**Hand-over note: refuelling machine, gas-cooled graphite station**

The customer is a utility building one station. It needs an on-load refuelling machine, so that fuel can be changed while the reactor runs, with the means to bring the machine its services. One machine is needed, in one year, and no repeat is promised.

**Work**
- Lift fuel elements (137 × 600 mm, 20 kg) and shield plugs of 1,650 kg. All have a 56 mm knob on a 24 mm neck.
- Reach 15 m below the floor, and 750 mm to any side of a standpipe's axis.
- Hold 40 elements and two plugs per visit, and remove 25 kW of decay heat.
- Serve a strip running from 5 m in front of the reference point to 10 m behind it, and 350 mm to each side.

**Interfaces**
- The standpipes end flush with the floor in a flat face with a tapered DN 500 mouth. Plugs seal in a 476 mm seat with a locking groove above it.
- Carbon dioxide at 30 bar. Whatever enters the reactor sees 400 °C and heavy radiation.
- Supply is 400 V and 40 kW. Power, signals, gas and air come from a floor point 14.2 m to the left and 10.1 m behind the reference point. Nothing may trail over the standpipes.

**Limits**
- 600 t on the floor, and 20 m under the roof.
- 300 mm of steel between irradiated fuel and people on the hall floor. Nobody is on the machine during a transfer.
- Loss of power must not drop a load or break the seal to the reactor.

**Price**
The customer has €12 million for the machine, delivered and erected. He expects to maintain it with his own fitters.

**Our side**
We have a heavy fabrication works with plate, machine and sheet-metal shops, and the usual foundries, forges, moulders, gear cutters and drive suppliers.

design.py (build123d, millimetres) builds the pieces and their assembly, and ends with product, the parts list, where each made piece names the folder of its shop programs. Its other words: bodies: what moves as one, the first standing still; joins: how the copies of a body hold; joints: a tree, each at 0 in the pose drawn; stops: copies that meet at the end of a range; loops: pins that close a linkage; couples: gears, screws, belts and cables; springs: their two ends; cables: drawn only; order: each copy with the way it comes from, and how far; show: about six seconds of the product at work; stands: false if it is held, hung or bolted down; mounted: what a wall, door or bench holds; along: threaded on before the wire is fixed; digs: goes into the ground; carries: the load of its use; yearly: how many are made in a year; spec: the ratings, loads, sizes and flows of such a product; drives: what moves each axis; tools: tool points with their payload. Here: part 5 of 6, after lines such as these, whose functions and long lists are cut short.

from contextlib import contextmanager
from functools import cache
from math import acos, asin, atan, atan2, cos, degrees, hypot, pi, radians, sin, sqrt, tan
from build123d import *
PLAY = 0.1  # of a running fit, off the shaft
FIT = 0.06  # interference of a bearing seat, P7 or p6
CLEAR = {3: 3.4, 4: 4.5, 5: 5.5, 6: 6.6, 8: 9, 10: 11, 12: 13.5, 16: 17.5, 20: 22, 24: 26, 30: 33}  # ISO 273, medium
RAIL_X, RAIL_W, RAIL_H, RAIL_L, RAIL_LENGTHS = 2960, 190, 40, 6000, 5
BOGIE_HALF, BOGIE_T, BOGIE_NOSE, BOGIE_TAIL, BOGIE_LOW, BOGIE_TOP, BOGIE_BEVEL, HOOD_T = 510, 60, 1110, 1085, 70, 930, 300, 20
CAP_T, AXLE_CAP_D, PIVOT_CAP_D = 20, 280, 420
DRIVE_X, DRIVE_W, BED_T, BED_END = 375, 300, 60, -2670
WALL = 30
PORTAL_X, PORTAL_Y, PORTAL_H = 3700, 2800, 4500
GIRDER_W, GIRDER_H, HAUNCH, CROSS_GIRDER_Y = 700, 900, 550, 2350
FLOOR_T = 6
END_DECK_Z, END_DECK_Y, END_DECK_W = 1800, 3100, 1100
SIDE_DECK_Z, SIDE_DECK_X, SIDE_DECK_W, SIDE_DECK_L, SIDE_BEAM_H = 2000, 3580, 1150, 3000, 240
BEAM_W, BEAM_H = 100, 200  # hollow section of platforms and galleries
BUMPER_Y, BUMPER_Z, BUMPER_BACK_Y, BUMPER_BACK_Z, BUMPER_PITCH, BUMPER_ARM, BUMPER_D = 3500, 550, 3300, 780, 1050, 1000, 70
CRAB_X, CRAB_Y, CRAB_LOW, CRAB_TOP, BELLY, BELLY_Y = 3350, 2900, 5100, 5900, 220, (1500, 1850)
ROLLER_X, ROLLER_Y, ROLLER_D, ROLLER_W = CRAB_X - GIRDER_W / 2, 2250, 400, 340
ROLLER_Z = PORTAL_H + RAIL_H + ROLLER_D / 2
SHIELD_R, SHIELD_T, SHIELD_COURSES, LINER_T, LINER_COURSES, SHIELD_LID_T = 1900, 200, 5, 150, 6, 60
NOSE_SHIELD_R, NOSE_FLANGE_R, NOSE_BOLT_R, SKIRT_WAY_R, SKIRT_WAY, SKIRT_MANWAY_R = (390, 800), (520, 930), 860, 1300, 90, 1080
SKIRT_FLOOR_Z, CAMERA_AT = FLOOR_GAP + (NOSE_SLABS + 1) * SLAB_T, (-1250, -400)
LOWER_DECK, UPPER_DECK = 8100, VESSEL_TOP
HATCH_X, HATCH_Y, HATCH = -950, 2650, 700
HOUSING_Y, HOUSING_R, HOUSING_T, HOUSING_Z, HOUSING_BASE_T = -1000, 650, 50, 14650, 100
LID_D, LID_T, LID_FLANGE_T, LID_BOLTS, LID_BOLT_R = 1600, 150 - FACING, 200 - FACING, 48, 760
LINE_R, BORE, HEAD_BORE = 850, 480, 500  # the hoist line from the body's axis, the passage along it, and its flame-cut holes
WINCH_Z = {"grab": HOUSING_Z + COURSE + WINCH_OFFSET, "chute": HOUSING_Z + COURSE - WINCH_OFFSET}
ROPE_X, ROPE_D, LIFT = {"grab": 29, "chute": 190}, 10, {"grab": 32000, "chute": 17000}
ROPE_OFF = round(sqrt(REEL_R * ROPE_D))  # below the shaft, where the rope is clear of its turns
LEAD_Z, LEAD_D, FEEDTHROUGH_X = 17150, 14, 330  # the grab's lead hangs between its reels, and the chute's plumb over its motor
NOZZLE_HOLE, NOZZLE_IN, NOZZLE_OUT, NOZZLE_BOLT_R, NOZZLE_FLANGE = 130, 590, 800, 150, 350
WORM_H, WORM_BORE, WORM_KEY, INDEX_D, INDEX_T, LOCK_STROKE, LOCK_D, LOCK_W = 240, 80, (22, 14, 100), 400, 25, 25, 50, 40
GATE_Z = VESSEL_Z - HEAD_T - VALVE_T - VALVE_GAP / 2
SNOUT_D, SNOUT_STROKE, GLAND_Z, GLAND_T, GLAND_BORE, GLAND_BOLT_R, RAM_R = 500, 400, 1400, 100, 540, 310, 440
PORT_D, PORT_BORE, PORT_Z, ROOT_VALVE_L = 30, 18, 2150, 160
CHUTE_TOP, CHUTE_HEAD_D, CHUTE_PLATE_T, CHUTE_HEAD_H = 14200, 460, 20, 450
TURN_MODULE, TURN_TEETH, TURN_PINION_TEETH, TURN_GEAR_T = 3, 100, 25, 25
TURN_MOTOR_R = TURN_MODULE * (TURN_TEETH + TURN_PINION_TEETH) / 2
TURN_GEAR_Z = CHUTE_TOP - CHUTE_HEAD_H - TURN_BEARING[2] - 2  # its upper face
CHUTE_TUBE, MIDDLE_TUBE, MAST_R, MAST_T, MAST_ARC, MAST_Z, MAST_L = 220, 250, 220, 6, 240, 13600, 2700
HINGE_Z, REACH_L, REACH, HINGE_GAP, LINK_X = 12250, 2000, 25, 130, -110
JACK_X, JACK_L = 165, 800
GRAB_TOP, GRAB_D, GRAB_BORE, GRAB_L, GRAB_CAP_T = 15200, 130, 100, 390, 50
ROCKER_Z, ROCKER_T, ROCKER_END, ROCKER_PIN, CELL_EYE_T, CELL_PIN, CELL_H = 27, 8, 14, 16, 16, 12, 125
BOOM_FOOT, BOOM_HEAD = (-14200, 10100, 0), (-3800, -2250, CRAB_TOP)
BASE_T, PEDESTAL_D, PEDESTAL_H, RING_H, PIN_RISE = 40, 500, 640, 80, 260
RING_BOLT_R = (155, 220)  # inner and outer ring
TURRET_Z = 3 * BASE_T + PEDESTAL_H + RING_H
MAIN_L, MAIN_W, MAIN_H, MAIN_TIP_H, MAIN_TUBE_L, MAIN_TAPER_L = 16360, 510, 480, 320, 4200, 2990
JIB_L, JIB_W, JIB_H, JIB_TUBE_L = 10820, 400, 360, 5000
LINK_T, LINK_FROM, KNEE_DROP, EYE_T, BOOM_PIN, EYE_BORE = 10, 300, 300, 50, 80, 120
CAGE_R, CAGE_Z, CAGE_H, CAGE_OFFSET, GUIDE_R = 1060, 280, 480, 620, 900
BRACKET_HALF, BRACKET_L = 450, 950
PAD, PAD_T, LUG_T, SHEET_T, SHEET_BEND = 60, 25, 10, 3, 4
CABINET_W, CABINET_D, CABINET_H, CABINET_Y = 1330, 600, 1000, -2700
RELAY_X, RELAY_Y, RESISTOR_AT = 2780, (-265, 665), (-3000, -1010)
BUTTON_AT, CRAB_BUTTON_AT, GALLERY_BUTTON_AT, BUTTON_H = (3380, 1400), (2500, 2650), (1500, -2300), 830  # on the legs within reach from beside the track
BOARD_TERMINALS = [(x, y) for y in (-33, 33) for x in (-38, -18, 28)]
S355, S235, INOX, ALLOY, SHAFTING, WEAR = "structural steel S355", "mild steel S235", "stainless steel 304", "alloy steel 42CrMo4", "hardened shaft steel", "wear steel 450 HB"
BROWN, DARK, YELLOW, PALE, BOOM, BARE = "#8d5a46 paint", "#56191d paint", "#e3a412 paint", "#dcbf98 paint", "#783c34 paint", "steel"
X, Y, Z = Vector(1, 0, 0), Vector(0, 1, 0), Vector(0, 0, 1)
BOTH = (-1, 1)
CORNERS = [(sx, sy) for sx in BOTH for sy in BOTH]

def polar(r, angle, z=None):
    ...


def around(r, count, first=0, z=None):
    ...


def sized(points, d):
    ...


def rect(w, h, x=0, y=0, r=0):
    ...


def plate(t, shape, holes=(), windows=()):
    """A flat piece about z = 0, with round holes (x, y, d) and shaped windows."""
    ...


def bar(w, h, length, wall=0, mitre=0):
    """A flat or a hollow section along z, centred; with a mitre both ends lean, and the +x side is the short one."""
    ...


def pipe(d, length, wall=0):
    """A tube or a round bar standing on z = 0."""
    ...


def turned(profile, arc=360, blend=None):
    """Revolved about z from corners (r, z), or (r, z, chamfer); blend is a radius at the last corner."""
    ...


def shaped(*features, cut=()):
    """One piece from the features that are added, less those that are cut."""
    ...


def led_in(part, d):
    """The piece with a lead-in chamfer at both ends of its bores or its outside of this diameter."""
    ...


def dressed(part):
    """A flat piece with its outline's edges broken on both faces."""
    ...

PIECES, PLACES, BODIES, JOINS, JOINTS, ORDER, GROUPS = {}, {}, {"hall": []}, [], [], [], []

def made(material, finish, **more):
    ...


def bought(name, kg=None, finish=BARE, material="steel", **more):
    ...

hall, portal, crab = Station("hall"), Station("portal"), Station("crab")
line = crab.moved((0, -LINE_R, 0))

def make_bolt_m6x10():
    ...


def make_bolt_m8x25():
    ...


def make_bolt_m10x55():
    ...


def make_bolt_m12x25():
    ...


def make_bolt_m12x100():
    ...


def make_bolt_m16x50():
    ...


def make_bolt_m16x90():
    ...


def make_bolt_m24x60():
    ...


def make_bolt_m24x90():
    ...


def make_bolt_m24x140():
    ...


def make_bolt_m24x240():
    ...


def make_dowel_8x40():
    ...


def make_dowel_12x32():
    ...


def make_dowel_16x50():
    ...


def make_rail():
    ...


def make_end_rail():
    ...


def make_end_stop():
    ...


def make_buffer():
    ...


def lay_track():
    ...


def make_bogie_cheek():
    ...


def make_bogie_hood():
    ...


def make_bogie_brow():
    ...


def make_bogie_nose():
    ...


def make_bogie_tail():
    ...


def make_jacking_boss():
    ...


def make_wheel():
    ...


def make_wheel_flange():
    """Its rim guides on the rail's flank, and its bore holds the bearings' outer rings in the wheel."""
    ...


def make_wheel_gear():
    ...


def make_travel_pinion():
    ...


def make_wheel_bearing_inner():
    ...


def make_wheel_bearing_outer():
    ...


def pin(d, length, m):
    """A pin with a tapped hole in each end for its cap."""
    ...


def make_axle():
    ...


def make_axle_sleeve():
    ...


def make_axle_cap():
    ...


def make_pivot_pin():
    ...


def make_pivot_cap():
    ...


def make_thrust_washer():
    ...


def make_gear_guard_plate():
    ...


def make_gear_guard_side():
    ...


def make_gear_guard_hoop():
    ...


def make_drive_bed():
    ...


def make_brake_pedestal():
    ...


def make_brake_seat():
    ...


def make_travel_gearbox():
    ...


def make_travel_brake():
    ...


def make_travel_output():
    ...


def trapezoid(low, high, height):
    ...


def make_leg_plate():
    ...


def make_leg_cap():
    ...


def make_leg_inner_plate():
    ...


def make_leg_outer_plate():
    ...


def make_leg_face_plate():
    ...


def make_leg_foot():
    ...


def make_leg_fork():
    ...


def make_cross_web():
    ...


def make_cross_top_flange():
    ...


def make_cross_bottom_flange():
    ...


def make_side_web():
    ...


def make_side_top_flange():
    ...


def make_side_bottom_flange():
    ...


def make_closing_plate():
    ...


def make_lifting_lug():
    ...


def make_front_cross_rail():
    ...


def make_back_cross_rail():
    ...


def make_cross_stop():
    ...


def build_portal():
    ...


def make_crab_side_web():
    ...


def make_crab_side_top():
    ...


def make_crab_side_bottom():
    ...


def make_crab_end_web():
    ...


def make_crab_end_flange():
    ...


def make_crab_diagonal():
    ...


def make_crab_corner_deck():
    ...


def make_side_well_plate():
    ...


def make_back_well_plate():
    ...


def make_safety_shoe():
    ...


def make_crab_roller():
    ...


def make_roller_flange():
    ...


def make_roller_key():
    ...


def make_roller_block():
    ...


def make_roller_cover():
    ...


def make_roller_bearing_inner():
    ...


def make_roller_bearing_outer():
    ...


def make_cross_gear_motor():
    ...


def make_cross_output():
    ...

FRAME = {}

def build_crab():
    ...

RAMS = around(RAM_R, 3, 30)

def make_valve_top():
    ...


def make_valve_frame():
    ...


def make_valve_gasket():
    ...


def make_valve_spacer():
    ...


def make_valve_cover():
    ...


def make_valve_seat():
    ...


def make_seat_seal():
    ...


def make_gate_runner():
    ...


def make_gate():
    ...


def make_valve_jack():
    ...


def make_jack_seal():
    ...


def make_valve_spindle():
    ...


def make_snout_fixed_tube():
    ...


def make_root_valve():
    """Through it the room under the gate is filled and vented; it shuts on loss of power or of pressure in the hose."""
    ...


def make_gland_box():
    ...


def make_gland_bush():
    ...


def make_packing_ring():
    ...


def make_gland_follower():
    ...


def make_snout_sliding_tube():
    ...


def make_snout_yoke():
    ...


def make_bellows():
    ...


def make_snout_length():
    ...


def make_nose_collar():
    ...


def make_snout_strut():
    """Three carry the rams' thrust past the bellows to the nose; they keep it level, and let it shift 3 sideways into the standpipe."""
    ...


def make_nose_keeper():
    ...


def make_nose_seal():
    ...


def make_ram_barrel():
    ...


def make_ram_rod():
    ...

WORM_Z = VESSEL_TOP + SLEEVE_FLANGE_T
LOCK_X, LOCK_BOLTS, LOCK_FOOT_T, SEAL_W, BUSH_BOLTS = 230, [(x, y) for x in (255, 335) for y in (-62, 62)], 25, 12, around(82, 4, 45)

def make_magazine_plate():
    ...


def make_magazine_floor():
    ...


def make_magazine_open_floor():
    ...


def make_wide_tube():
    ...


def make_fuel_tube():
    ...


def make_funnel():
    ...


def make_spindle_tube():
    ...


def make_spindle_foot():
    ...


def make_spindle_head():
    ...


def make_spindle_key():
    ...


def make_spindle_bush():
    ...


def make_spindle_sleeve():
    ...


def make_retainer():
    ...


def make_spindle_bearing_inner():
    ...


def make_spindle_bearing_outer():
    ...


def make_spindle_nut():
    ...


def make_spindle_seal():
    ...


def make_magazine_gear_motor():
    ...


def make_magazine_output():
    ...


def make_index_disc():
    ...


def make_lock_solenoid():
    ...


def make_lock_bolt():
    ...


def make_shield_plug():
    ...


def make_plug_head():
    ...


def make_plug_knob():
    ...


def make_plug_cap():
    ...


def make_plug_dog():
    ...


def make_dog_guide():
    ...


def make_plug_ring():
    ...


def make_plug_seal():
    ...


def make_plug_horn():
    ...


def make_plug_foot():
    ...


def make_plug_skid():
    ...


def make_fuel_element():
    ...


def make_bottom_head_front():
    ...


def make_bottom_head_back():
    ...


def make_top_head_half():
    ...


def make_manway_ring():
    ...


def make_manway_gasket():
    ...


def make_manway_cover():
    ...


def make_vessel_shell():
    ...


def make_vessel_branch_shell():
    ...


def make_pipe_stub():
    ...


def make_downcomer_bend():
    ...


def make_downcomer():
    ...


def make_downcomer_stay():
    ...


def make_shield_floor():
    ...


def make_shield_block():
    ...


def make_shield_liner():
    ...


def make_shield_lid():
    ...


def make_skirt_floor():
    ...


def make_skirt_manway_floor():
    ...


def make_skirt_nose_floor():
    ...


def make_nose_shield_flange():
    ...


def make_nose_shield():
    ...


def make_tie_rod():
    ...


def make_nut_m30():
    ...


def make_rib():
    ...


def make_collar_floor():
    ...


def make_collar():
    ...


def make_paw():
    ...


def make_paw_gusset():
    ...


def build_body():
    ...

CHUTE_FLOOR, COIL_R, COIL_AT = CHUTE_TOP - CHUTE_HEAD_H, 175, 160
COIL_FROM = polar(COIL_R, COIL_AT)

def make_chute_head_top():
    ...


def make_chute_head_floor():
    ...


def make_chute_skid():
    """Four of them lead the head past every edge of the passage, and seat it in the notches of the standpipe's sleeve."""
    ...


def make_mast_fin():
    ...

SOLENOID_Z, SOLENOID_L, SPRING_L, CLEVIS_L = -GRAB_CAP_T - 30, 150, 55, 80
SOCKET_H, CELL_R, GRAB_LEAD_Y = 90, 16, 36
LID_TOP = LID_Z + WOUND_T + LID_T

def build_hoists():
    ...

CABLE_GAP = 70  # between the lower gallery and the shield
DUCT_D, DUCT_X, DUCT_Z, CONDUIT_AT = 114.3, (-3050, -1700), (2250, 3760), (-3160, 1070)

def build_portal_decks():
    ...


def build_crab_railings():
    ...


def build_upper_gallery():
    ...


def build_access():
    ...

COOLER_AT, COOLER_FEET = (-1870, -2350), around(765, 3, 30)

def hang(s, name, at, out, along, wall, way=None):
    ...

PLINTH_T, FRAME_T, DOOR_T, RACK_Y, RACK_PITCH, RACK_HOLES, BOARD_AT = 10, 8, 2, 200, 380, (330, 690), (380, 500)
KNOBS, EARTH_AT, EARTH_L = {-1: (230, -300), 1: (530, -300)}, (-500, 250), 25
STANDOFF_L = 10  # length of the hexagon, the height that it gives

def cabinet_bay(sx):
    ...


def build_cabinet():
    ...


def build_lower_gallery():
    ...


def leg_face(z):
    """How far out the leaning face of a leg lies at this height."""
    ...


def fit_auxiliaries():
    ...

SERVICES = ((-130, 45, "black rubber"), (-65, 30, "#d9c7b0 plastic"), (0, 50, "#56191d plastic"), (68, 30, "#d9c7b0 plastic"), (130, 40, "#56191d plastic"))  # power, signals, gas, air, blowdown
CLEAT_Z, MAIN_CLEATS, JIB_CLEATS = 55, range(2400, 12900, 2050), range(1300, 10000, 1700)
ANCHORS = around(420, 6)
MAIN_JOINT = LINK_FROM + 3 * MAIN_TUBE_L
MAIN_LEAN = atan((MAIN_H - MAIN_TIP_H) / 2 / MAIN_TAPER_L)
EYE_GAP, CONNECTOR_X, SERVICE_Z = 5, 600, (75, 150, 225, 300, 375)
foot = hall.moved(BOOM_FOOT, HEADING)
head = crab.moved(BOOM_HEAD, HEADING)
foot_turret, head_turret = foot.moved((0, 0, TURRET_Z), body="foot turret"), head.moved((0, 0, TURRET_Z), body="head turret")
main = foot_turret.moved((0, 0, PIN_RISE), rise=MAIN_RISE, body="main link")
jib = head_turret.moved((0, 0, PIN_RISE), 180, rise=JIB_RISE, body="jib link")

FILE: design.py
@made(S355, BOOM)
def make_foot_turret_plate():
    return plate(BASE_T, rect(1500, 800, r=60), sized(around(RING_BOLT_R[1], 6), CLEAR[16]))


@made(S355, BOOM)
def make_head_turret_plate():
    return plate(BASE_T, rect(1020, 680, r=60), sized(around(RING_BOLT_R[1], 6), CLEAR[16]))


def hinge_plate(corners, bore, *holes):
    return led_in(plate(EYE_T, corners, [bore, *holes]), bore[2])


@made(S355, BOOM)
def make_foot_turret_cheek():
    return hinge_plate([(-700, 0), (700, 0), (560, 520, 100), (-330, 520, 200), (-700, 30)], (0, PIN_RISE, BOOM_PIN))


@made(S355, BOOM)
def make_head_turret_cheek():
    return hinge_plate([(-470, 0), (490, 0), (490, 590, 180), (110, 590, 300), (-470, 30)], (0, PIN_RISE, BOOM_PIN), (290, 330, 250))


@made(S355, BOOM)
def make_main_tube():
    return bar(MAIN_W, MAIN_H, MAIN_TUBE_L, LINK_T)


@made(S355, BOOM)
def make_main_diaphragm():
    return plate(LINK_T, rect(MAIN_W, MAIN_H), [(0, 0, 60)])


@made(S355, BOOM)
def make_taper_web():
    return dressed(plate(LINK_T, trapezoid(MAIN_H / 2, MAIN_TIP_H / 2, MAIN_TAPER_L)))


@made(S355, BOOM)
def make_taper_flange():
    return plate(LINK_T, rect(MAIN_W - 2 * LINK_T, (MAIN_TAPER_L - LINK_T * sin(MAIN_LEAN)) / cos(MAIN_LEAN)))


@made(S355, BOOM)
def make_main_tip():
    return plate(LINK_T, rect(MAIN_W, MAIN_TIP_H), [(0, 0, 60)])


@made(S355, BOOM)
def make_jib_tube():
    return bar(JIB_W, JIB_H, JIB_TUBE_L, LINK_T)


@made(S355, BOOM)
def make_jib_end():
    return plate(LINK_T, rect(JIB_W, JIB_H, r=2 * LINK_T), [(0, 0, 60)])


@made(S355, BOOM)
def make_main_eye():
    half = MAIN_H / 2 - 2 * LINK_T
    return hinge_plate([(-160, -160, 150), (LINK_FROM, -half), (1100, -half), (1100, half), (LINK_FROM, half), (-160, 160, 150)], (0, 0, EYE_BORE - FIT))


@made(S355, BOOM)
def make_jib_eye():
    return hinge_plate([(-160, -160, 150), (700, -160), (700, 160), (-160, 160, 150)], (0, 0, EYE_BORE - FIT))


def knee_plate(bore):
    return hinge_plate([(-950, -140), (-400, -150, 100), (-160, -KNEE_DROP - 170, 120), (190, -KNEE_DROP - 170, 150), (190, 190, 220), (-950, 140)], (0, -KNEE_DROP, bore))


@made(S355, BOOM)
def make_main_knee():
    return knee_plate(BOOM_PIN)


@made(S355, BOOM)
def make_jib_knee():
    return knee_plate(EYE_BORE - FIT)


@made(S235, BOOM)
def make_cable_saddle():
    return plate(12, [(450, 0), (2300, 0), (2300, 130), (1600, 150, 200), (1350, 480, 250), (780, 480, 250)])


@made(S235, BOOM)
def make_cleat():
    return plate(20, [(-170, 0), (170, 0), (170, 2 * CLEAT_Z, 20), (-170, 2 * CLEAT_Z, 20)], [(y, CLEAT_Z, d + 4) for y, d, _ in SERVICES])


@made(S355, BOOM)
def make_boom_lug():
    return plate(20, [(-130, 0), (130, 0), (60, 220, 50), (-60, 220, 50)], [(0, 140, 60)])


def eye_ball(play):
    return Solid.make_sphere((105 + play) / 2, Plane.XY.offset((EYE_T + EYE_GAP) / 2))


@bought("spherical plain bearing GE 80, 80 x 120 x 55", 1.2)
def make_eye_bearing_inner():
    width = EYE_T + EYE_GAP
    return shaped(eye_ball(0) & pipe(EYE_BORE, width), cut=[pipe(BOOM_PIN, width)])


@bought("spherical plain bearing GE 80, 80 x 120 x 55", 1.1)
def make_eye_bearing_outer():
    return shaped(turned([(0, EYE_GAP), (EYE_BORE / 2, EYE_GAP, 1), (EYE_BORE / 2, EYE_T, 1), (0, EYE_T)]), cut=[eye_ball(PLAY)])


def fork_half(width):
    """From a link's middle to the outside of the fork round its eyes."""
    return width / 2 + 2 * EYE_T + EYE_GAP


@made(SHAFTING, BARE)
def make_foot_pin():
    return pin(BOOM_PIN, 2 * fork_half(MAIN_W), 24)


@made(SHAFTING, BARE)
def make_jib_pin():
    return pin(BOOM_PIN, 2 * fork_half(JIB_W), 24)


@made(S235, PALE)
def make_shaft_cap():
    return plate(CAP_T, 190, [(0, 0, CLEAR[24])])


def build_swivel(s, turret, kind, base, offset, width):
    tube = s.put("Pedestal", (0, 0, BASE_T), weld=base)
    cage = s.moved((-offset, 0, CAGE_Z))
    floors = [cage.lay(f"{kind} cage floor", (0, 0, -5), X, sy * Y, travel=600, weld=tube) for sy in BOTH]
    JOINS.append([*floors, "weld"])
    for a in (60, 180, 300)[:2 if offset else 3]:
        cage.put("Cable guide", x=polar(1, a, 0), weld=floors[a < 180])
        posts = [cage.moved(turn=b).lay("Cage post", (CAGE_R - 20, 0, CAGE_H / 2), weld=floors[b % 360 < 180]) for b in range(a + 15, a + 120, 30)]
        cage.put("Cage rim", (0, 0, CAGE_H + 5), x=polar(1, a, 0), weld=posts)
    if not offset:
        hang(cage, "Service connector", (CONNECTOR_X, 0, 0), Z, Y, floors)
    ring_z = 2 * BASE_T + PEDESTAL_H
    s.lay("Pedestal flange", (0, 0, ring_z - BASE_T / 2), weld=tube)
    s.unit({"Slewing ring inner": s.body, "Slewing ring outer": turret.body}, (0, 0, ring_z))
    s.many("Bolt M16x90", around(RING_BOLT_R[0], 6, z=ring_z + 60))
    with turret.aside("turret", Z, 300) as t:
        floor = t.lay(f"{kind} turret plate", (0, 0, -BASE_T / 2))
        for sy in BOTH:
            t.lay(f"{kind} turret cheek", (0, sy * (fork_half(width) - EYE_T / 2), 0), X, Z, weld=floor)
    turret.many("Bolt M16x90", around(RING_BOLT_R[1], 6, z=0), travel=700)


def fit_eye_bearings(s, eyes, at, width, pinned_to):
    for sy, eye_plate in zip(BOTH, eyes):
        _, outer = s.unit({"Eye bearing inner": pinned_to, "Eye bearing outer": s.body}, Vector(at) + sy * width / 2 * Y, sy * Y)
        JOINS.append([outer, eye_plate, "press"])


def fit_boom_pin(s, name, at, width):
    half, at = fork_half(width), Vector(at)
    s.put(name, at - half * Y, Y, way=-Y, travel=900)  # h6, a slip fit in its bearings
    for sy in BOTH:
        s.put("Shaft cap", at + sy * (half + CAP_T / 2) * Y, sy * Y, way=[sy * Y * 50, -X * 2000])
        s.put("Bolt M24x60", at + sy * (half + CAP_T) * Y, sy * Y)


def dress_link(s, tubes, tube_l, height, width, cleats, lugs, hand):
    for x in cleats:
        s.lay("Cleat", (x, 0, height / 2), hand * Y, Z, weld=tubes[(x - LINK_FROM) // tube_l])
    for lug in lugs:
        s.many("Boom lug", [(lug, sy * (width / 2 - 3 * LINK_T), height / 2) for sy in BOTH], -Y, way=Z, weld=tubes[(lug - LINK_FROM) // tube_l])


def build_boom():
    base = foot.lay("Foot plate", (0, 0, BASE_T / 2))
    foot.many("Anchor bolt", [(*p, BASE_T) for p in ANCHORS], travel=250)
    build_swivel(foot, foot_turret, "Foot", base, 0, MAIN_W)
    gussets = [crab.lay("Bracket gusset", (-CRAB_X, BOOM_HEAD[1] + sy * BRACKET_HALF, CRAB_TOP), -X, Z, -X, weld=FRAME["side webs", -1][1, -1]) for sy in BOTH]
    crab.lay("Bracket sign", (-CRAB_X - 330, BOOM_HEAD[1] - BRACKET_HALF - WALL / 2 - 1.5, CRAB_TOP - 200), X, Z, -Y, weld=gussets[0])
    base = crab.lay("Bracket top", (-CRAB_X - BRACKET_L / 2, BOOM_HEAD[1], CRAB_TOP + BASE_T / 2), weld=[*gussets, FRAME["side top", -1]])
    build_swivel(head, head_turret, "Head", base, CAGE_OFFSET, JIB_W)
    with jib.aside("jib link", X, 1500) as s:
        last, tubes = s.lay("Jib end", (LINK_FROM - LINK_T / 2, 0, 0), Y, Z), []
        for k in range(2):
            last = s.lay("Jib tube", (LINK_FROM + (k + 0.5) * JIB_TUBE_L, 0, 0), Y, Z, X, weld=last)
            tubes.append(last)
        s.lay("Jib end", (LINK_FROM + 2 * JIB_TUBE_L + LINK_T / 2, 0, 0), Y, Z, X, weld=last)
        eyes = [s.lay("Jib eye", (0, sy * (JIB_W + EYE_T) / 2, 0), X, Z, sy * Y, weld=tubes[0]) for sy in BOTH]
        knees = [s.lay("Jib knee", (JIB_L, sy * (JIB_W + EYE_T) / 2, 0), X, Z, sy * Y, weld=tubes[1]) for sy in BOTH]
        dress_link(s, tubes, JIB_TUBE_L, JIB_H, JIB_W, JIB_CLEATS, [1480, 5000], -1)
        fit_eye_bearings(s, eyes, (0, 0, 0), JIB_W, "head turret")
        fit_eye_bearings(s, knees, (JIB_L, 0, -KNEE_DROP), JIB_W, "main link")
    fit_boom_pin(head_turret, "Jib pin", (0, 0, PIN_RISE), JIB_W)
    with main.aside("main link", Z, 1500) as s:
        last, tubes = s.lay("Main diaphragm", (LINK_FROM - LINK_T / 2, 0, 0), Y, Z), []
        for k in range(3):
            last = s.lay("Main tube", (LINK_FROM + (k + 0.5) * MAIN_TUBE_L, 0, 0), Y, Z, X, weld=last)
            tubes.append(last)
        last = s.lay("Main diaphragm", (MAIN_JOINT + LINK_T / 2, 0, 0), Y, Z, X, weld=last)
        middle = MAIN_JOINT + LINK_T + MAIN_TAPER_L / 2
        webs = [s.lay("Taper web", (middle, sy * (MAIN_W - LINK_T) / 2, 0), Z, X, X, weld=last) for sy in BOTH]
        for sz in BOTH:
            s.lay("Taper flange", (middle, 0, sz * (MAIN_H + MAIN_TIP_H - 2 * LINK_T) / 4), Y, (cos(MAIN_LEAN), 0, -sz * sin(MAIN_LEAN)), sz * Z, weld=[last, *webs])
        s.lay("Main tip", (middle + (MAIN_TAPER_L + LINK_T) / 2, 0, 0), Y, Z, X, weld=webs)
        eyes = [s.lay("Main eye", (0, sy * (MAIN_W + EYE_T) / 2, 0), X, Z, sy * Y, weld=tubes[0]) for sy in BOTH]
        for sy, web in zip(BOTH, webs):
            s.lay("Main knee", (MAIN_L, sy * (MAIN_W + EYE_T) / 2, 0), X, Z, sy * Y, weld=web)
            s.lay("Cable saddle", (0, sy * (MAIN_W / 2 - 3 * LINK_T), MAIN_H / 2), X, Z, weld=tubes[0])
        dress_link(s, tubes, MAIN_TUBE_L, MAIN_H, MAIN_W, MAIN_CLEATS, [6700], 1)
        fit_eye_bearings(s, eyes, (0, 0, 0), MAIN_W, "foot turret")
    fit_boom_pin(foot_turret, "Foot pin", (0, 0, PIN_RISE), MAIN_W)
    fit_boom_pin(main, "Jib pin", (MAIN_L, 0, -KNEE_DROP), JIB_W)
    foot.joint("boom swivel", "hinge", "foot turret", (0, 0, TURRET_Z), Z)
    foot_turret.joint("boom foot", "hinge", "main link", (0, 0, PIN_RISE), -Y)
    main.joint("boom knee", "hinge", "jib link", (MAIN_L, 0, -KNEE_DROP), -Y)
    head.joint("boom head swivel", "hinge", "head turret", (0, 0, TURRET_Z), Z)


# ======== Erection, in order

lay_track()
build_portal()
build_crab()
build_body()
build_lower_gallery()
build_upper_gallery()
build_hoists()
build_portal_decks()
build_cabinet()
fit_auxiliaries()
build_crab_railings()
build_access()
build_boom()


# ======== Ropes, cables and hoses
# Plugs, unions and all cleats but the boom's are left out

CABLES, SHEATH, BRAID, GAS_HOSE, EARTH = [], "black rubber", "stainless steel", "#56191d plastic", "#7fae2b plastic"
MANIFOLD_Z, UNDER_SKIRT = END_DECK_Z - FLOOR_T - BEAM_H - PAD_T - 240, SKIRT_FLOOR_Z - 160


def cable(d, *legs, finish=SHEATH):
    """Each leg is a station and the corners that lie on it; between two legs the cable hangs free."""
    CABLES.append({"d": d, "finish": finish, "through": [point for station, *corners in legs for point in station.run(d, *corners)]})


def arc(r, start, end, z):
    steps = max(1, round(abs(end - start) / 12))
    return [polar(r, start + (end - start) * k / steps, z) for k in range(steps + 1)]


def lay_boom_services():
    wrap, cage, back = GUIDE_R + 60, head.moved((-CAGE_OFFSET, 0, CAGE_Z)), -2315
    for (y, d, finish), z, (end_x, end_y) in zip(SERVICES, SERVICE_Z, ((-500, back), (-250, back), (-1650, -2340), (-1500, -2340), (-1650, -2340))):
        top, deck = JIB_H / 2 + CLEAT_Z, CRAB_TOP + CAGE_Z + z
        cable(d, (foot.moved((0, 0, CAGE_Z)), (CONNECTOR_X, 110, z), (CONNECTOR_X, 400, z), *arc(780, 60, 110, z)),
              (foot_turret, (-810, y, -90), (-810, y, 250), (-650, y, 480)),
              (main, (500, y, 560), (800, y, 660), (1300, y, 660), (1900, y, MAIN_H / 2 + CLEAT_Z), (MAIN_JOINT + 150, y, MAIN_H / 2 + CLEAT_Z), (MAIN_L - 1100, y, 230), (MAIN_L + 50, y, 380)),
              (jib, (JIB_L + 150, -y, 480), (JIB_L - 200, -y, 480), (JIB_L - 720, -y, top), (900, -y, top), (500, -y, top + 60)),
              (head_turret, (250, y, 660), (620, y, 620), (620, y, -50)),
              (cage, *arc(wrap, 300, 60, z)),
              (crab, (-3150, -1900, deck), (-2950, -2090, deck), (end_x, -2090, deck), (end_x, end_y, deck)), finish=finish)


def lay_portal_cables():
    high, low, duct = -CRAB_Y - 90, -CROSS_GIRDER_Y - GIRDER_W / 2 - 90, -PORTAL_Y - DUCT_D / 2
    for k, x in enumerate((-310, 75, 380)):
        y, over = -2480 - 70 * k, -1300 + 70 * k
        cable(22, (crab, (-900, y, 6100), (over, y, 6100), (over, -3030, 6100), (over, -3030, 5790 - 50 * k), (x - 1950, -3030, 5790 - 50 * k), (x - 1950, -3020, 5450)))
        cable(22, (crab, (x - 1950, high, 5190), (x - 1950, high, 4700)),
              (portal, (x - 1750, high, 4200), (x - 1750, high, 3900), (x - 1750, low, 3900), (x - 1750, low, 4070)), finish="#783c34 plastic")
    cable(25, (portal, (-1300, low, 4070), (-1300, low, DUCT_Z[1]), (-1550, duct, DUCT_Z[1]), *[(DUCT_X[0] + 300 + a, duct, DUCT_Z[1] - 300 + b) for a, b, _ in arc(300, 90, 180, 0)], (DUCT_X[0], duct, 2172)))
    y, roof, unit = CABINET_Y + RACK_Y - 100, END_DECK_Z + CABINET_H + 110, END_DECK_Z + RACK_HOLES[1] - 25
    slots = [sx * (CABINET_W / 2 + 5) + k * RACK_PITCH for sx in BOTH for k in (-1, 0, 1)]
    cable(25, (portal, (-2640, -2850, 1900), (-1450, -2850, 1900), (-1450, y, 1900), (-1450, y, roof), (slots[0], y, roof), (slots[0], y, unit)))
    for sx, x in zip(BOTH, slots[1:3]):
        motor_x = sx * (RAIL_X + DRIVE_X)
        cable(20, (portal, (x, y, unit), (x, y, roof), (x, -2330, roof), (x, -2330, 1830), (sx * 2300, -2330, 1830), (sx * 2300, -1850, 1830), (sx * 2340, -1650, 1560),
                   (sx * 2340, -1200, 1560), (motor_x, -1200, 1560), (motor_x, -1200, 1396)))
    z = END_DECK_Z + 450
    for a, b in ((slots[0] + 90, slots[1] - 75), (slots[1] + 75, slots[2] - 75), (slots[3] + 100, slots[4] - 120)):
        cable(12, (portal, (a, y, z), (b, y, z)))
    cable(10, (portal, (-2640, -2850, 1950), (-1500, -2850, 1950), (-1500, y, 1950), (-1500, y, roof + 120), (slots[3], y, roof + 120), (slots[3], y, unit)))  # the 24 V supply, ahead of the contactors
    board = cabinet_bay(1).moved((BOARD_AT[0], RACK_Y - STANDOFF_L - 1.6, BOARD_AT[1]))
    for k, (a, b) in enumerate(BOARD_TERMINALS):
        out, top, coils = -45 - 12 * k, roof - 60 - board.origin.Z, slots[0] - board.origin.X + 20
        to_coils = [(coils, out + 10, unit - board.origin.Z), (coils, out + 10, top), (coils + 60, out - 60, top), (-80, out - 60, top), (-20, out + 10, top), (-20, out + 10, 120)]
        cable(5, (board, *(to_coils if k >= 4 else [(120 - RACK_PITCH, out, b)]), (a, out, b), (a, -14, b)))
    x = slots[4]
    cable(14, (portal, (x, y + 12, unit), (x, y + 12, 3400), (x, low + 70, 3500), (x, low + 70, 3700), (-1450, low + 70, 3700), (-1450, low + 35, 4070)))
    (button_x, button_z), face = BUTTON_AT, leg_face(BUTTON_AT[1]) + 62
    for sx in BOTH:  # the stop chain: front button, back button, and from each to the trip edge below it
        top, outside = button_z + 27, sx * (PORTAL_X - 80)
        cable(8, (portal, (x + 12 * sx, y - 8, unit), (x + 12 * sx, y - 8, roof + 60), (sx * 1400, -2750, roof + 60), (sx * 1400, -2750, 1820), (sx * 2500, -2750, 1820),
                  (sx * 2500, -face, 1560), (sx * button_x, -face, 1560), (sx * button_x, -face, top)))
        way = [(sx * (button_x + 15), face, top), (sx * (button_x + 15), face, 1520), (outside, face, 1520), (outside, 1600, 1520), (sx * 3450, 1500, 1730)]
        cable(8, (portal, *[(a, -b, c) for a, b, c in way], *way[::-1]))
        for sy in BOTH:
            at, lead = sx * button_x, [(face, button_z - 41), (face, BOGIE_TOP + 40)]
            if sx < 0 and sy < 0:  # by the isolator's terminals and the conduit under it
                at, lead = CONDUIT_AT[0], [(leg_face(z) + out, z) for out, z in ((115, 1648), (115, 1610), (20, 1590), (20, BOGIE_TOP + 40))]
            cable(6, (portal, *[(at, sy * b, c) for b, c in (*lead, (3020, BOGIE_TOP + 40), (BUMPER_Y + 50, 660), (BUMPER_Y + 50, BUMPER_Z + 20))]))
    (x, height), door = EARTH_AT, EARTH_L - CABINET_D / 2
    for bay in map(cabinet_bay, BOTH):
        stud = RACK_Y - EARTH_L
        cable(6, (bay, (-RACK_PITCH - 40, stud + 6, RACK_HOLES[0] + 25), (-RACK_PITCH - 40, stud + 6, height), (x + 4, stud + 6, height)), finish=EARTH)
        cable(6, (bay, (x, stud, height), (x, stud - 100, height), (x + 500, (stud + door) / 2 + 40, 40), (x + 500, (stud + door) / 2 - 40, 40), (x, door + 100, height), (x, door, height)), finish=EARTH)
    entry, wall = SIDE_DECK_Z + 150, RELAY_Y[0] - 400
    for sx in BOTH:
        x, level, relay = slots[5] + 10 * sx, z - 15 * sx, sx * (RELAY_X - 130)
        cable(14, (portal, (slots[4] + 120, y, level), (x, y, level), (x, y, roof), (x, -2300, roof), (x, -2300, 1860), (sx * 2270, -2300, 1860), (sx * 2270, -1850, 1860),
                   (sx * 2380, -1250, entry), (relay, -950, entry), (relay, wall, entry)))
        cable(14, (portal, (relay, RELAY_Y[0] + 400, entry), (relay, RELAY_Y[1] - 400, entry)))
    x, (a, b) = slots[1] + 17, RESISTOR_AT
    cable(10, (portal, (x, y, unit), (x, y, roof + 40), (x, -2270, roof + 40), (x, -2270, 1890), (-2240, -2270, 1890), (-2240, -1850, 1890),
               (-2350, b - 350, entry + 100), (a, b - 350, entry + 100), (a, b - 200, entry + 100)))
    cable(12, (portal, (-RELAY_X, wall, entry + 50), (-RELAY_X, -1000, entry + 50), (-2380, -1300, entry + 50), (-2200, -1650, entry), (-2200, -1650, 1540), (-1900, -2000, 1540),
               (-1900, -2700, 1540), (-1900, -2750, MANIFOLD_Z), (-1900, -2900, MANIFOLD_Z)))


def lay_crab_cables():
    y, z, face = -2120, ROLLER_Z + 100, ROLLER_X - 50
    for k, (sx, sy) in enumerate(CORNERS):
        x, side = -780 + 50 * k, sx * (2130 + 30 * sy)
        cable(14, (crab, (x, -2315, 6050), (x, y + 20 * sy, 6050), (x, y + 20 * sy, z), (side, y + 20 * sy, z), (side, sy * 1410, z), (sx * face, sy * 1410, z)))
    for d, z in ((45, 6150), (25, 6300)):
        cable(d, (crab, (-100, -2540, z), (30, -2540, z)))
    drop, under, way, root = SHIELD_R + 40, UNDER_SKIRT, SKIRT_WAY_R, SNOUT_D / 2 + 50 + ROOT_VALVE_L / 2 - LINE_R
    ram_x, ram_y, ram_top = RAMS[0][0], RAMS[0][1] - LINE_R, GLAND_Z + GLAND_T + SNOUT_STROKE + 100
    for d, k, rest in ((16, 1, [(way + 22, 25, 2000), (700, 1200, 2000), (160, 1200, GATE_Z), (160, 1002, GATE_Z)]),
                       (8, 0, [(way, 25, PORT_Z + 80), (600, root, PORT_Z), (60, root, PORT_Z)]),
                       (10, -1, [(way - 22, 25, ram_top + 80), (ram_x, ram_y, ram_top + 80), (ram_x, ram_y, ram_top)])):
        x, z = 150 + 30 * k, under + 60
        cable(d, (crab, (x, -2315, 6050), (x, -drop, 6050), (x, -drop, z), (way + 22 * k, -1700, z), (way + 22 * k, 25, z), *rest))
    for x, y in RAMS[1:]:
        out = (Vector(x, y) + Vector(RAMS[0])).normalized() * 150
        cable(8, (crab, *[Vector(a, b - LINE_R, ram_top - 20) + out * share for (a, b), share in ((RAMS[0], 0.26), (RAMS[0], 1), ((x, y), 1), ((x, y), 0.26))]))
    x, y = CAMERA_AT
    cable(10, (crab, (60, -2315, 6050), (60, -drop, 6050), (60, -drop, under), (x, -1700, under), (x, y - 55, under)))
    x, y = CRAB_BUTTON_AT
    cable(8, (crab, (830, -2450, 5960), (2790, -2450, 5930), (2790, y - 120, 5930), (x + 70, y - 120, 5930), (x + 70, y - 120, CRAB_TOP + BUTTON_H), (x + 70, y - 34, CRAB_TOP + BUTTON_H)))
    cable(14, (crab, (830, -2400, 5960), (2750, -2400, 5930), (2750, 2400, 5930), (-2300, 2400, 5930), (-2300, 2340, 6400), (-2450, 2340, 6400)))
    for y, height in ((-100, GLAND_Z + 200), (100, GLAND_Z + 550)):
        rams = [(x, b - LINE_R, height) for x, b in RAMS]
        x, b, _ = rams[1]
        cable(16, (crab, (-2840 - y, 2340, 6820), (-2840 - y, 2340, 6950), (-2840 - y, 1800, 6950), (-2840 - y, 1800, 5930), (-2840 - y, -y, 5930), (-drop, -y, 5930), (-drop, -y, under),
                   (-way, -y / 5, under), (-way, -y / 5, height), (-900, b, height), (x - 39, b, height)))
        for other in (rams[0], rams[2]):
            out = ((Vector(other) + Vector(rams[1])) / 2 - Vector(0, -LINE_R, height)).normalized()
            cable(16, (crab, Vector(rams[1]) + out * 39, Vector(rams[1]) + out * 150, Vector(other) + out * 150, Vector(other) + out * 39))


def lay_gallery_cables():
    riser, low, top = SHIELD_R + CABLE_GAP / 2, LOWER_DECK + 250, UPPER_DECK + 150
    for d, up in ((32, 0), (25, 50)):  # the riser's power cable, and beside it the one for 24 V, signals and the stop chain
        x, y, z, high, foot = HATCH_X + HATCH / 2 - 25 - 0.9 * up, HATCH_Y - HATCH / 2 + 45, low + up, top + up, polar(riser, -65 - up / 25)
        cable(d, (crab, (700 - up, -2400, 6870), (700 - up, -2400, 7050), (*foot, 7050), (*foot, low + 300), (foot[0], -2100, low + 300)))
        cable(d, (crab, (300, -2250, z), *arc(SHIELD_R + 110, -95, -205, z), (-1850, 1400, z), (-2150, 1400, z)))
        cable(d, (crab, (-2150, 2200, z), (x, 2200, z), (x, y, z + 400), (x, y, high), (x, 1000, high), (-1900, 1000, high), (-1900, 700, high)))
        for corners in (((-2450, 1970, z), (-2450, 2100, z)), ((-2450, 2900, z), (-2450, 3400, z)), ((-2060, -100, high), (-2060, -700, high)),
                        ((-2100, -1500, high), (-2100, -2400, high)), ((-1900, -2850, high), (-250, -2850, high))):
            cable(d, (crab, *corners))
    cable(12, (crab, (600, -2900, low - 50), (600, -3200, low - 50), (2780, -3200, low - 50), (2780, -3200, LOWER_DECK + 615)))
    cable(16, (crab, (-2650, 1170, low), (-2650, -380, low), (-2530, -380, low)))
    cable(16, (crab, (-2150, 2800, low), (-2000, 2800, low), (-1800, 3150, low - 220), (-100, 3150, low - 220), (-100, 2700, low), (220, 2700, low)))
    (x, y), z = GALLERY_BUTTON_AT, UPPER_DECK + BUTTON_H
    cable(8, (crab, (550, -2850, top), (x + 70, -2850, top), (x + 70, y - 120, top), (x + 70, y - 120, z), (x + 70, y - 34, z)))
    for k, load in enumerate(WINCH_Z):
        x, y, z = NOZZLE_OUT + 185, HOUSING_Y + 576, WINCH_Z[load]
        cable(22, (crab, (-1850, -100, top + 50 * k), (-1850, y, top + 50 * k), (-500 - 50 * k, y, top + 50 * k), (-500 - 50 * k, y, z + 220), (-x, y, z + 220), (-x, y, z + 52)))
        cable(12, (crab, (300 + 100 * k, -2700, top), (300 + 100 * k, -2200, top), (1300 + 50 * k, -2200, top), (1300 + 50 * k, HOUSING_Y + 400, top), (1300 + 50 * k, HOUSING_Y + 400, z),
                   (NOZZLE_OUT + 160, HOUSING_Y + 400, z), (NOZZLE_OUT + 160, HOUSING_Y + 250, z)))
    for sx in BOTH:
        x, y = sx * FEEDTHROUGH_X, HOUSING_Y + LID_D / 2
        cable(LEAD_D, (crab, *[(a, b, top + 650 + 30 * sx) for a, b in ((-2000, 700), (-2000, 800), (-900, 800), (-500, 400), (x, 400))], (x, y, top + 650), (x, y, LID_TOP + 110), (x, HOUSING_Y, LID_TOP + 110), (x, HOUSING_Y, LID_TOP + 50)))
    z = WORM_Z + WORM_H + INDEX_T / 2
    cable(14, (crab, (-1850, 700, z + 150), (-1850, 800, z + 150), (-900, 800, z + 150), (-300, 215, z + 150), (-300, 215, WORM_Z + 273)))
    cable(8, (crab, (-1850, 700, z), (-1850, 800, z), (-900, 800, z), (-500, 400, z), (450, 400, z), (450, 0, z), (LOCK_X + 130, 0, z)))
    r, z = 2253, UPPER_DECK - 770
    cable(10, (crab, (-2100, 700, top), (-2100, 1100, top), (HATCH_X - 300, 1100, top), (HATCH_X - 300, 2345, top), (HATCH_X - 300, 2345, z + 70), (-1100, r, z), (-700, r, z)))
    for k in range(3):
        cable(10, (crab.moved(turn=-90 * k), (700, r, z), (r, r, z), (r, 700, z)))

def lay_gas_hoses():
    """From the gas panel to the cooling loop, which fills the vessel; to the manifold and on to the snout's port; back from the manifold's vent; and to the air set."""
    under, drop, gap, rise = UNDER_SKIRT, -SHIELD_R - 25, polar(SHIELD_R + CABLE_GAP / 2, 255), LOWER_DECK + 700
    cable(PORT_D, (crab, (-1410, -2540, 7100), (gap[0], -2540, 7100), (*gap, 7100), (*gap, rise), (gap[0], COOLER_AT[1], rise), (COOLER_AT[0] + 690, COOLER_AT[1], rise)), finish=GAS_HOSE)
    for k in (0, 1):
        x, z, valve = -340 - 50 * k, 6150 - 60 * k, -1100 - 400 * k
        cable(PORT_D, (crab, (-1580, -2340, z), (-1580, -2165, z), (-650, -2165, z), (x, drop, z), (x, drop, 1340)),
              (portal, (valve + 100, -2400, 1000), (valve, -2700, MANIFOLD_Z), (valve, -2900, MANIFOLD_Z)), finish=GAS_HOSE)
    port, way = SNOUT_D / 2 + 50 + ROOT_VALVE_L - LINE_R, SKIRT_WAY_R
    cable(PORT_D, (crab, (0, port, PORT_Z), (0, -20, PORT_Z), (way, -20, PORT_Z), (way, -20, under - 60), (way, -1700, under - 60)),
          (portal, (300, -2800, 1000), (-200, -3050, MANIFOLD_Z), (-500, -3050, MANIFOLD_Z)), finish=GAS_HOSE)
    cable(16, (crab, (-1480, -2340, 6220), (-1480, -2160, 6220), (-250, -2160, 6220), (-250, -2160, 5050)),
          (portal, (-250, -2350, 4700), (-100, -2550, 4820), (330, -2550, 4820)))


def hang_ropes_and_leads():
    grab, chute, mast = (line.moved(body=body) for body in ("grab", "chute", "mast"))
    for load, bodies, end in (("grab", ("left cell", "right cell"), GRAB_TOP + ROCKER_Z + CELL_H), ("chute", ("chute", "chute"), CHUTE_TOP + SOCKET_H)):
        for sx, body in zip(BOTH, bodies):
            x, z = sx * ROPE_X[load], WINCH_Z[load] - ROPE_OFF
            cable(ROPE_D, (line, (x, 0, z), (x, 0, z - 50)), (line.moved(body=body), (x, 0, end + 50), (x, 0, end)), finish=BARE)
    cable(LEAD_D, (line, (0, 0, LEAD_Z), (0, 0, LEAD_Z - 50)), (grab, (0, GRAB_LEAD_Y, GRAB_TOP + 150), (0, GRAB_LEAD_Y, GRAB_TOP + SOLENOID_Z)), finish=BRAID)
    for sx in BOTH:
        x, z = sx * FEEDTHROUGH_X, LID_TOP - LID_T - 10
        cable(LEAD_D, (crab, (x, HOUSING_Y, z), (x, HOUSING_Y, z - 120), (sx * 110, HOUSING_Y, z - 120)), finish=BRAID)
        x, z = sx * ROPE_X["grab"], GRAB_TOP + ROCKER_Z + 55
        cable(3, (grab, (x, -CELL_R, z), (x, -GRAB_LEAD_Y, z), (sx * 2, -GRAB_LEAD_Y, z - 30), (sx * 2, -GRAB_LEAD_Y, GRAB_TOP + SOLENOID_Z)), finish=BRAID)
    motor_top = CHUTE_FLOOR + CHUTE_PLATE_T + 260
    cable(LEAD_D, (line, (0, TURN_MOTOR_R, LEAD_Z), (0, TURN_MOTOR_R, LEAD_Z - 50)), (chute, (0, TURN_MOTOR_R, CHUTE_TOP + 200), (0, TURN_MOTOR_R, motor_top)), finish=BRAID)
    high, low = TURN_GEAR_Z - TURN_GEAR_T - 16, MAST_Z + 25
    coil = [polar(COIL_R, COIL_AT + 40 * k, high + (low - high) * k / 22) for k in range(23)]  # slack for half a turn each way
    cable(9, (chute, (-31, TURN_MOTOR_R, motor_top - 60), (-80, TURN_MOTOR_R, motor_top - 60), (*COIL_FROM, motor_top - 160), *coil[:12]),
          (mast, *coil[12:], (JACK_X, 0, low), (JACK_X, 0, MAST_Z - 100), (JACK_X + 36, 0, MAST_Z - 300), (JACK_X + 50, 0, HINGE_Z + JACK_L - 120), (JACK_X + 30, 0, HINGE_Z + JACK_L - 150)), finish=BRAID)


lay_boom_services()
lay_portal_cables()
lay_crab_cables()
lay_gallery_cables()
lay_gas_hoses()
hang_ropes_and_leads()


if __name__ == "__main__":
    assembly = Compound(children=[
        *[place * make_bolt_m6x10() for place in PLACES["Bolt M6x10"]],  # Bolt M6x10
        *[place * make_bolt_m8x25() for place in PLACES["Bolt M8x25"]],  # Bolt M8x25
        *[place * make_bolt_m10x55() for place in PLACES["Bolt M10x55"]],  # Bolt M10x55
        *[place * make_bolt_m12x25() for place in PLACES["Bolt M12x25"]],  # Bolt M12x25
        *[place * make_bolt_m12x100() for place in PLACES["Bolt M12x100"]],  # Bolt M12x100
        *[place * make_bolt_m16x50() for place in PLACES["Bolt M16x50"]],  # Bolt M16x50
        *[place * make_bolt_m16x90() for place in PLACES["Bolt M16x90"]],  # Bolt M16x90
        *[place * make_bolt_m24x60() for place in PLACES["Bolt M24x60"]],  # Bolt M24x60
        *[place * make_bolt_m24x90() for place in PLACES["Bolt M24x90"]],  # Bolt M24x90
        *[place * make_bolt_m24x140() for place in PLACES["Bolt M24x140"]],  # Bolt M24x140
        *[place * make_bolt_m24x240() for place in PLACES["Bolt M24x240"]],  # Bolt M24x240
        *[place * make_dowel_8x40() for place in PLACES["Dowel 8x40"]],  # Dowel 8x40
        *[place * make_dowel_12x32() for place in PLACES["Dowel 12x32"]],  # Dowel 12x32
        *[place * make_dowel_16x50() for place in PLACES["Dowel 16x50"]],  # Dowel 16x50
        *[place * make_rail() for place in PLACES["Rail"]],  # Rail
        *[place * make_end_rail() for place in PLACES["End rail"]],  # End rail
        *[place * make_end_stop() for place in PLACES["End stop"]],  # End stop
        *[place * make_buffer() for place in PLACES["Buffer"]],  # Buffer
        *[place * make_bogie_cheek() for place in PLACES["Bogie cheek"]],  # Bogie cheek
        *[place * make_bogie_hood() for place in PLACES["Bogie hood"]],  # Bogie hood
        *[place * make_bogie_brow() for place in PLACES["Bogie brow"]],  # Bogie brow
        *[place * make_bogie_nose() for place in PLACES["Bogie nose"]],  # Bogie nose
        *[place * make_bogie_tail() for place in PLACES["Bogie tail"]],  # Bogie tail
        *[place * make_jacking_boss() for place in PLACES["Jacking boss"]],  # Jacking boss
        *[place * make_wheel() for place in PLACES["Wheel"]],  # Wheel
        *[place * make_wheel_flange() for place in PLACES["Wheel flange"]],  # Wheel flange
        *[place * make_wheel_gear() for place in PLACES["Wheel gear"]],  # Wheel gear
        *[place * make_travel_pinion() for place in PLACES["Travel pinion"]],  # Travel pinion
        *[place * make_wheel_bearing_inner() for place in PLACES["Wheel bearing inner"]],  # Wheel bearing inner
        *[place * make_wheel_bearing_outer() for place in PLACES["Wheel bearing outer"]],  # Wheel bearing outer
        *[place * make_axle() for place in PLACES["Axle"]],  # Axle
        *[place * make_axle_sleeve() for place in PLACES["Axle sleeve"]],  # Axle sleeve
        *[place * make_axle_cap() for place in PLACES["Axle cap"]],  # Axle cap
        *[place * make_pivot_pin() for place in PLACES["Pivot pin"]],  # Pivot pin
        *[place * make_pivot_cap() for place in PLACES["Pivot cap"]],  # Pivot cap
        *[place * make_thrust_washer() for place in PLACES["Thrust washer"]],  # Thrust washer
        *[place * make_gear_guard_plate() for place in PLACES["Gear guard plate"]],  # Gear guard plate
        *[place * make_gear_guard_side() for place in PLACES["Gear guard side"]],  # Gear guard side
        *[place * make_gear_guard_hoop() for place in PLACES["Gear guard hoop"]],  # Gear guard hoop
        *[place * make_drive_bed() for place in PLACES["Drive bed"]],  # Drive bed
        *[place * make_brake_pedestal() for place in PLACES["Brake pedestal"]],  # Brake pedestal
        *[place * make_brake_seat() for place in PLACES["Brake seat"]],  # Brake seat
        *[place * make_travel_gearbox() for place in PLACES["Travel gearbox"]],  # Travel gearbox
        *[place * make_travel_brake() for place in PLACES["Travel brake"]],  # Travel brake
        *[place * make_travel_output() for place in PLACES["Travel output"]],  # Travel output
        *[place * make_leg_plate() for place in PLACES["Leg plate"]],  # Leg plate
        *[place * make_leg_cap() for place in PLACES["Leg cap"]],  # Leg cap
        *[place * make_leg_inner_plate() for place in PLACES["Leg inner plate"]],  # Leg inner plate
        *[place * make_leg_outer_plate() for place in PLACES["Leg outer plate"]],  # Leg outer plate
        *[place * make_leg_face_plate() for place in PLACES["Leg face plate"]],  # Leg face plate
        *[place * make_leg_foot() for place in PLACES["Leg foot"]],  # Leg foot
        *[place * make_leg_fork() for place in PLACES["Leg fork"]],  # Leg fork
        *[place * make_cross_web() for place in PLACES["Cross web"]],  # Cross web
        *[place * make_cross_top_flange() for place in PLACES["Cross top flange"]],  # Cross top flange
        *[place * make_cross_bottom_flange() for place in PLACES["Cross bottom flange"]],  # Cross bottom flange
        *[place * make_side_web() for place in PLACES["Side web"]],  # Side web
        *[place * make_side_top_flange() for place in PLACES["Side top flange"]],  # Side top flange
        *[place * make_side_bottom_flange() for place in PLACES["Side bottom flange"]],  # Side bottom flange
        *[place * make_closing_plate() for place in PLACES["Closing plate"]],  # Closing plate
        *[place * make_lifting_lug() for place in PLACES["Lifting lug"]],  # Lifting lug
        *[place * make_front_cross_rail() for place in PLACES["Front cross rail"]],  # Front cross rail
        *[place * make_back_cross_rail() for place in PLACES["Back cross rail"]],  # Back cross rail
        *[place * make_cross_stop() for place in PLACES["Cross stop"]],  # Cross stop
        *[place * make_crab_side_web() for place in PLACES["Crab side web"]],  # Crab side web
        *[place * make_crab_side_top() for place in PLACES["Crab side top"]],  # Crab side top
        *[place * make_crab_side_bottom() for place in PLACES["Crab side bottom"]],  # Crab side bottom
        *[place * make_crab_end_web() for place in PLACES["Crab end web"]],  # Crab end web
        *[place * make_crab_end_flange() for place in PLACES["Crab end flange"]],  # Crab end flange
        *[place * make_crab_diagonal() for place in PLACES["Crab diagonal"]],  # Crab diagonal
        *[place * make_crab_corner_deck() for place in PLACES["Crab corner deck"]],  # Crab corner deck
        *[place * make_side_well_plate() for place in PLACES["Side well plate"]],  # Side well plate
        *[place * make_back_well_plate() for place in PLACES["Back well plate"]],  # Back well plate
        *[place * make_safety_shoe() for place in PLACES["Safety shoe"]],  # Safety shoe
        *[place * make_crab_roller() for place in PLACES["Crab roller"]],  # Crab roller
        *[place * make_roller_flange() for place in PLACES["Roller flange"]],  # Roller flange
        *[place * make_roller_key() for place in PLACES["Roller key"]],  # Roller key
        *[place * make_roller_block() for place in PLACES["Roller block"]],  # Roller block
        *[place * make_roller_cover() for place in PLACES["Roller cover"]],  # Roller cover
        *[place * make_roller_bearing_inner() for place in PLACES["Roller bearing inner"]],  # Roller bearing inner
        *[place * make_roller_bearing_outer() for place in PLACES["Roller bearing outer"]],  # Roller bearing outer
        *[place * make_cross_gear_motor() for place in PLACES["Cross gear motor"]],  # Cross gear motor
        *[place * make_cross_output() for place in PLACES["Cross output"]],  # Cross output
        *[place * make_valve_top() for place in PLACES["Valve top"]],  # Valve top
        *[place * make_valve_frame() for place in PLACES["Valve frame"]],  # Valve frame
        *[place * make_valve_gasket() for place in PLACES["Valve gasket"]],  # Valve gasket
        *[place * make_valve_spacer() for place in PLACES["Valve spacer"]],  # Valve spacer
        *[place * make_valve_cover() for place in PLACES["Valve cover"]],  # Valve cover
        *[place * make_valve_seat() for place in PLACES["Valve seat"]],  # Valve seat
        *[place * make_seat_seal() for place in PLACES["Seat seal"]],  # Seat seal
        *[place * make_gate_runner() for place in PLACES["Gate runner"]],  # Gate runner
        *[place * make_gate() for place in PLACES["Gate"]],  # Gate
        *[place * make_valve_jack() for place in PLACES["Valve jack"]],  # Valve jack
        *[place * make_jack_seal() for place in PLACES["Jack seal"]],  # Jack seal
        *[place * make_valve_spindle() for place in PLACES["Valve spindle"]],  # Valve spindle
        *[place * make_snout_fixed_tube() for place in PLACES["Snout fixed tube"]],  # Snout fixed tube
        *[place * make_root_valve() for place in PLACES["Root valve"]],  # Root valve
        *[place * make_gland_box() for place in PLACES["Gland box"]],  # Gland box
        *[place * make_gland_bush() for place in PLACES["Gland bush"]],  # Gland bush
        *[place * make_packing_ring() for place in PLACES["Packing ring"]],  # Packing ring
        *[place * make_gland_follower() for place in PLACES["Gland follower"]],  # Gland follower
        *[place * make_snout_sliding_tube() for place in PLACES["Snout sliding tube"]],  # Snout sliding tube
        *[place * make_snout_yoke() for place in PLACES["Snout yoke"]],  # Snout yoke
        *[place * make_bellows() for place in PLACES["Bellows"]],  # Bellows
        *[place * make_snout_length() for place in PLACES["Snout length"]],  # Snout length
        *[place * make_nose_collar() for place in PLACES["Nose collar"]],  # Nose collar
        *[place * make_snout_strut() for place in PLACES["Snout strut"]],  # Snout strut
        *[place * make_nose_keeper() for place in PLACES["Nose keeper"]],  # Nose keeper
        *[place * make_nose_seal() for place in PLACES["Nose seal"]],  # Nose seal
        *[place * make_ram_barrel() for place in PLACES["Ram barrel"]],  # Ram barrel
        *[place * make_ram_rod() for place in PLACES["Ram rod"]],  # Ram rod
        *[place * make_magazine_plate() for place in PLACES["Magazine plate"]],  # Magazine plate
        *[place * make_magazine_floor() for place in PLACES["Magazine floor"]],  # Magazine floor
        *[place * make_magazine_open_floor() for place in PLACES["Magazine open floor"]],  # Magazine open floor
        *[place * make_wide_tube() for place in PLACES["Wide tube"]],  # Wide tube
        *[place * make_fuel_tube() for place in PLACES["Fuel tube"]],  # Fuel tube
        *[place * make_funnel() for place in PLACES["Funnel"]],  # Funnel
        *[place * make_spindle_tube() for place in PLACES["Spindle tube"]],  # Spindle tube
        *[place * make_spindle_foot() for place in PLACES["Spindle foot"]],  # Spindle foot
        *[place * make_spindle_head() for place in PLACES["Spindle head"]],  # Spindle head
        *[place * make_spindle_key() for place in PLACES["Spindle key"]],  # Spindle key
        *[place * make_spindle_bush() for place in PLACES["Spindle bush"]],  # Spindle bush
        *[place * make_spindle_sleeve() for place in PLACES["Spindle sleeve"]],  # Spindle sleeve
        *[place * make_retainer() for place in PLACES["Retainer"]],  # Retainer
        *[place * make_spindle_bearing_inner() for place in PLACES["Spindle bearing inner"]],  # Spindle bearing inner
        *[place * make_spindle_bearing_outer() for place in PLACES["Spindle bearing outer"]],  # Spindle bearing outer
        *[place * make_spindle_nut() for place in PLACES["Spindle nut"]],  # Spindle nut
        *[place * make_spindle_seal() for place in PLACES["Spindle seal"]],  # Spindle seal
        *[place * make_magazine_gear_motor() for place in PLACES["Magazine gear motor"]],  # Magazine gear motor
        *[place * make_magazine_output() for place in PLACES["Magazine output"]],  # Magazine output
        *[place * make_index_disc() for place in PLACES["Index disc"]],  # Index disc
        *[place * make_lock_solenoid() for place in PLACES["Lock solenoid"]],  # Lock solenoid
        *[place * make_lock_bolt() for place in PLACES["Lock bolt"]],  # Lock bolt
        *[place * make_shield_plug() for place in PLACES["Shield plug"]],  # Shield plug
        *[place * make_plug_head() for place in PLACES["Plug head"]],  # Plug head
        *[place * make_plug_knob() for place in PLACES["Plug knob"]],  # Plug knob
        *[place * make_plug_cap() for place in PLACES["Plug cap"]],  # Plug cap
        *[place * make_plug_dog() for place in PLACES["Plug dog"]],  # Plug dog
        *[place * make_dog_guide() for place in PLACES["Dog guide"]],  # Dog guide
        *[place * make_plug_ring() for place in PLACES["Plug ring"]],  # Plug ring
        *[place * make_plug_seal() for place in PLACES["Plug seal"]],  # Plug seal
        *[place * make_plug_horn() for place in PLACES["Plug horn"]],  # Plug horn
        *[place * make_plug_foot() for place in PLACES["Plug foot"]],  # Plug foot
        *[place * make_plug_skid() for place in PLACES["Plug skid"]],  # Plug skid
        *[place * make_fuel_element() for place in PLACES["Fuel element"]],  # Fuel element
        *[place * make_bottom_head_front() for place in PLACES["Bottom head front"]],  # Bottom head front
        *[place * make_bottom_head_back() for place in PLACES["Bottom head back"]],  # Bottom head back
        *[place * make_top_head_half() for place in PLACES["Top head half"]],  # Top head half
        *[place * make_manway_ring() for place in PLACES["Manway ring"]],  # Manway ring
        *[place * make_manway_gasket() for place in PLACES["Manway gasket"]],  # Manway gasket
        *[place * make_manway_cover() for place in PLACES["Manway cover"]],  # Manway cover
        *[place * make_vessel_shell() for place in PLACES["Vessel shell"]],  # Vessel shell
        *[place * make_vessel_branch_shell() for place in PLACES["Vessel branch shell"]],  # Vessel branch shell
        *[place * make_pipe_stub() for place in PLACES["Pipe stub"]],  # Pipe stub
        *[place * make_downcomer_bend() for place in PLACES["Downcomer bend"]],  # Downcomer bend
        *[place * make_downcomer() for place in PLACES["Downcomer"]],  # Downcomer
        *[place * make_downcomer_stay() for place in PLACES["Downcomer stay"]],  # Downcomer stay
        *[place * make_shield_floor() for place in PLACES["Shield floor"]],  # Shield floor
        *[place * make_shield_block() for place in PLACES["Shield block"]],  # Shield block
        *[place * make_shield_liner() for place in PLACES["Shield liner"]],  # Shield liner
        *[place * make_shield_lid() for place in PLACES["Shield lid"]],  # Shield lid
        *[place * make_skirt_floor() for place in PLACES["Skirt floor"]],  # Skirt floor
        *[place * make_skirt_manway_floor() for place in PLACES["Skirt manway floor"]],  # Skirt manway floor
        *[place * make_skirt_nose_floor() for place in PLACES["Skirt nose floor"]],  # Skirt nose floor
        *[place * make_nose_shield_flange() for place in PLACES["Nose shield flange"]],  # Nose shield flange
        *[place * make_nose_shield() for place in PLACES["Nose shield"]],  # Nose shield
        *[place * make_tie_rod() for place in PLACES["Tie rod"]],  # Tie rod
        *[place * make_nut_m30() for place in PLACES["Nut M30"]],  # Nut M30
        *[place * make_rib() for place in PLACES["Rib"]],  # Rib
        *[place * make_collar_floor() for place in PLACES["Collar floor"]],  # Collar floor
        *[place * make_collar() for place in PLACES["Collar"]],  # Collar
        *[place * make_paw() for place in PLACES["Paw"]],  # Paw
        *[place * make_paw_gusset() for place in PLACES["Paw gusset"]],  # Paw gusset
        *[place * make_chute_head_top() for place in PLACES["Chute head top"]],  # Chute head top
        *[place * make_chute_head_floor() for place in PLACES["Chute head floor"]],  # Chute head floor
        *[place * make_chute_skid() for place in PLACES["Chute skid"]],  # Chute skid
        *[place * make_mast_fin() for place in PLACES["Mast fin"]],  # Mast fin
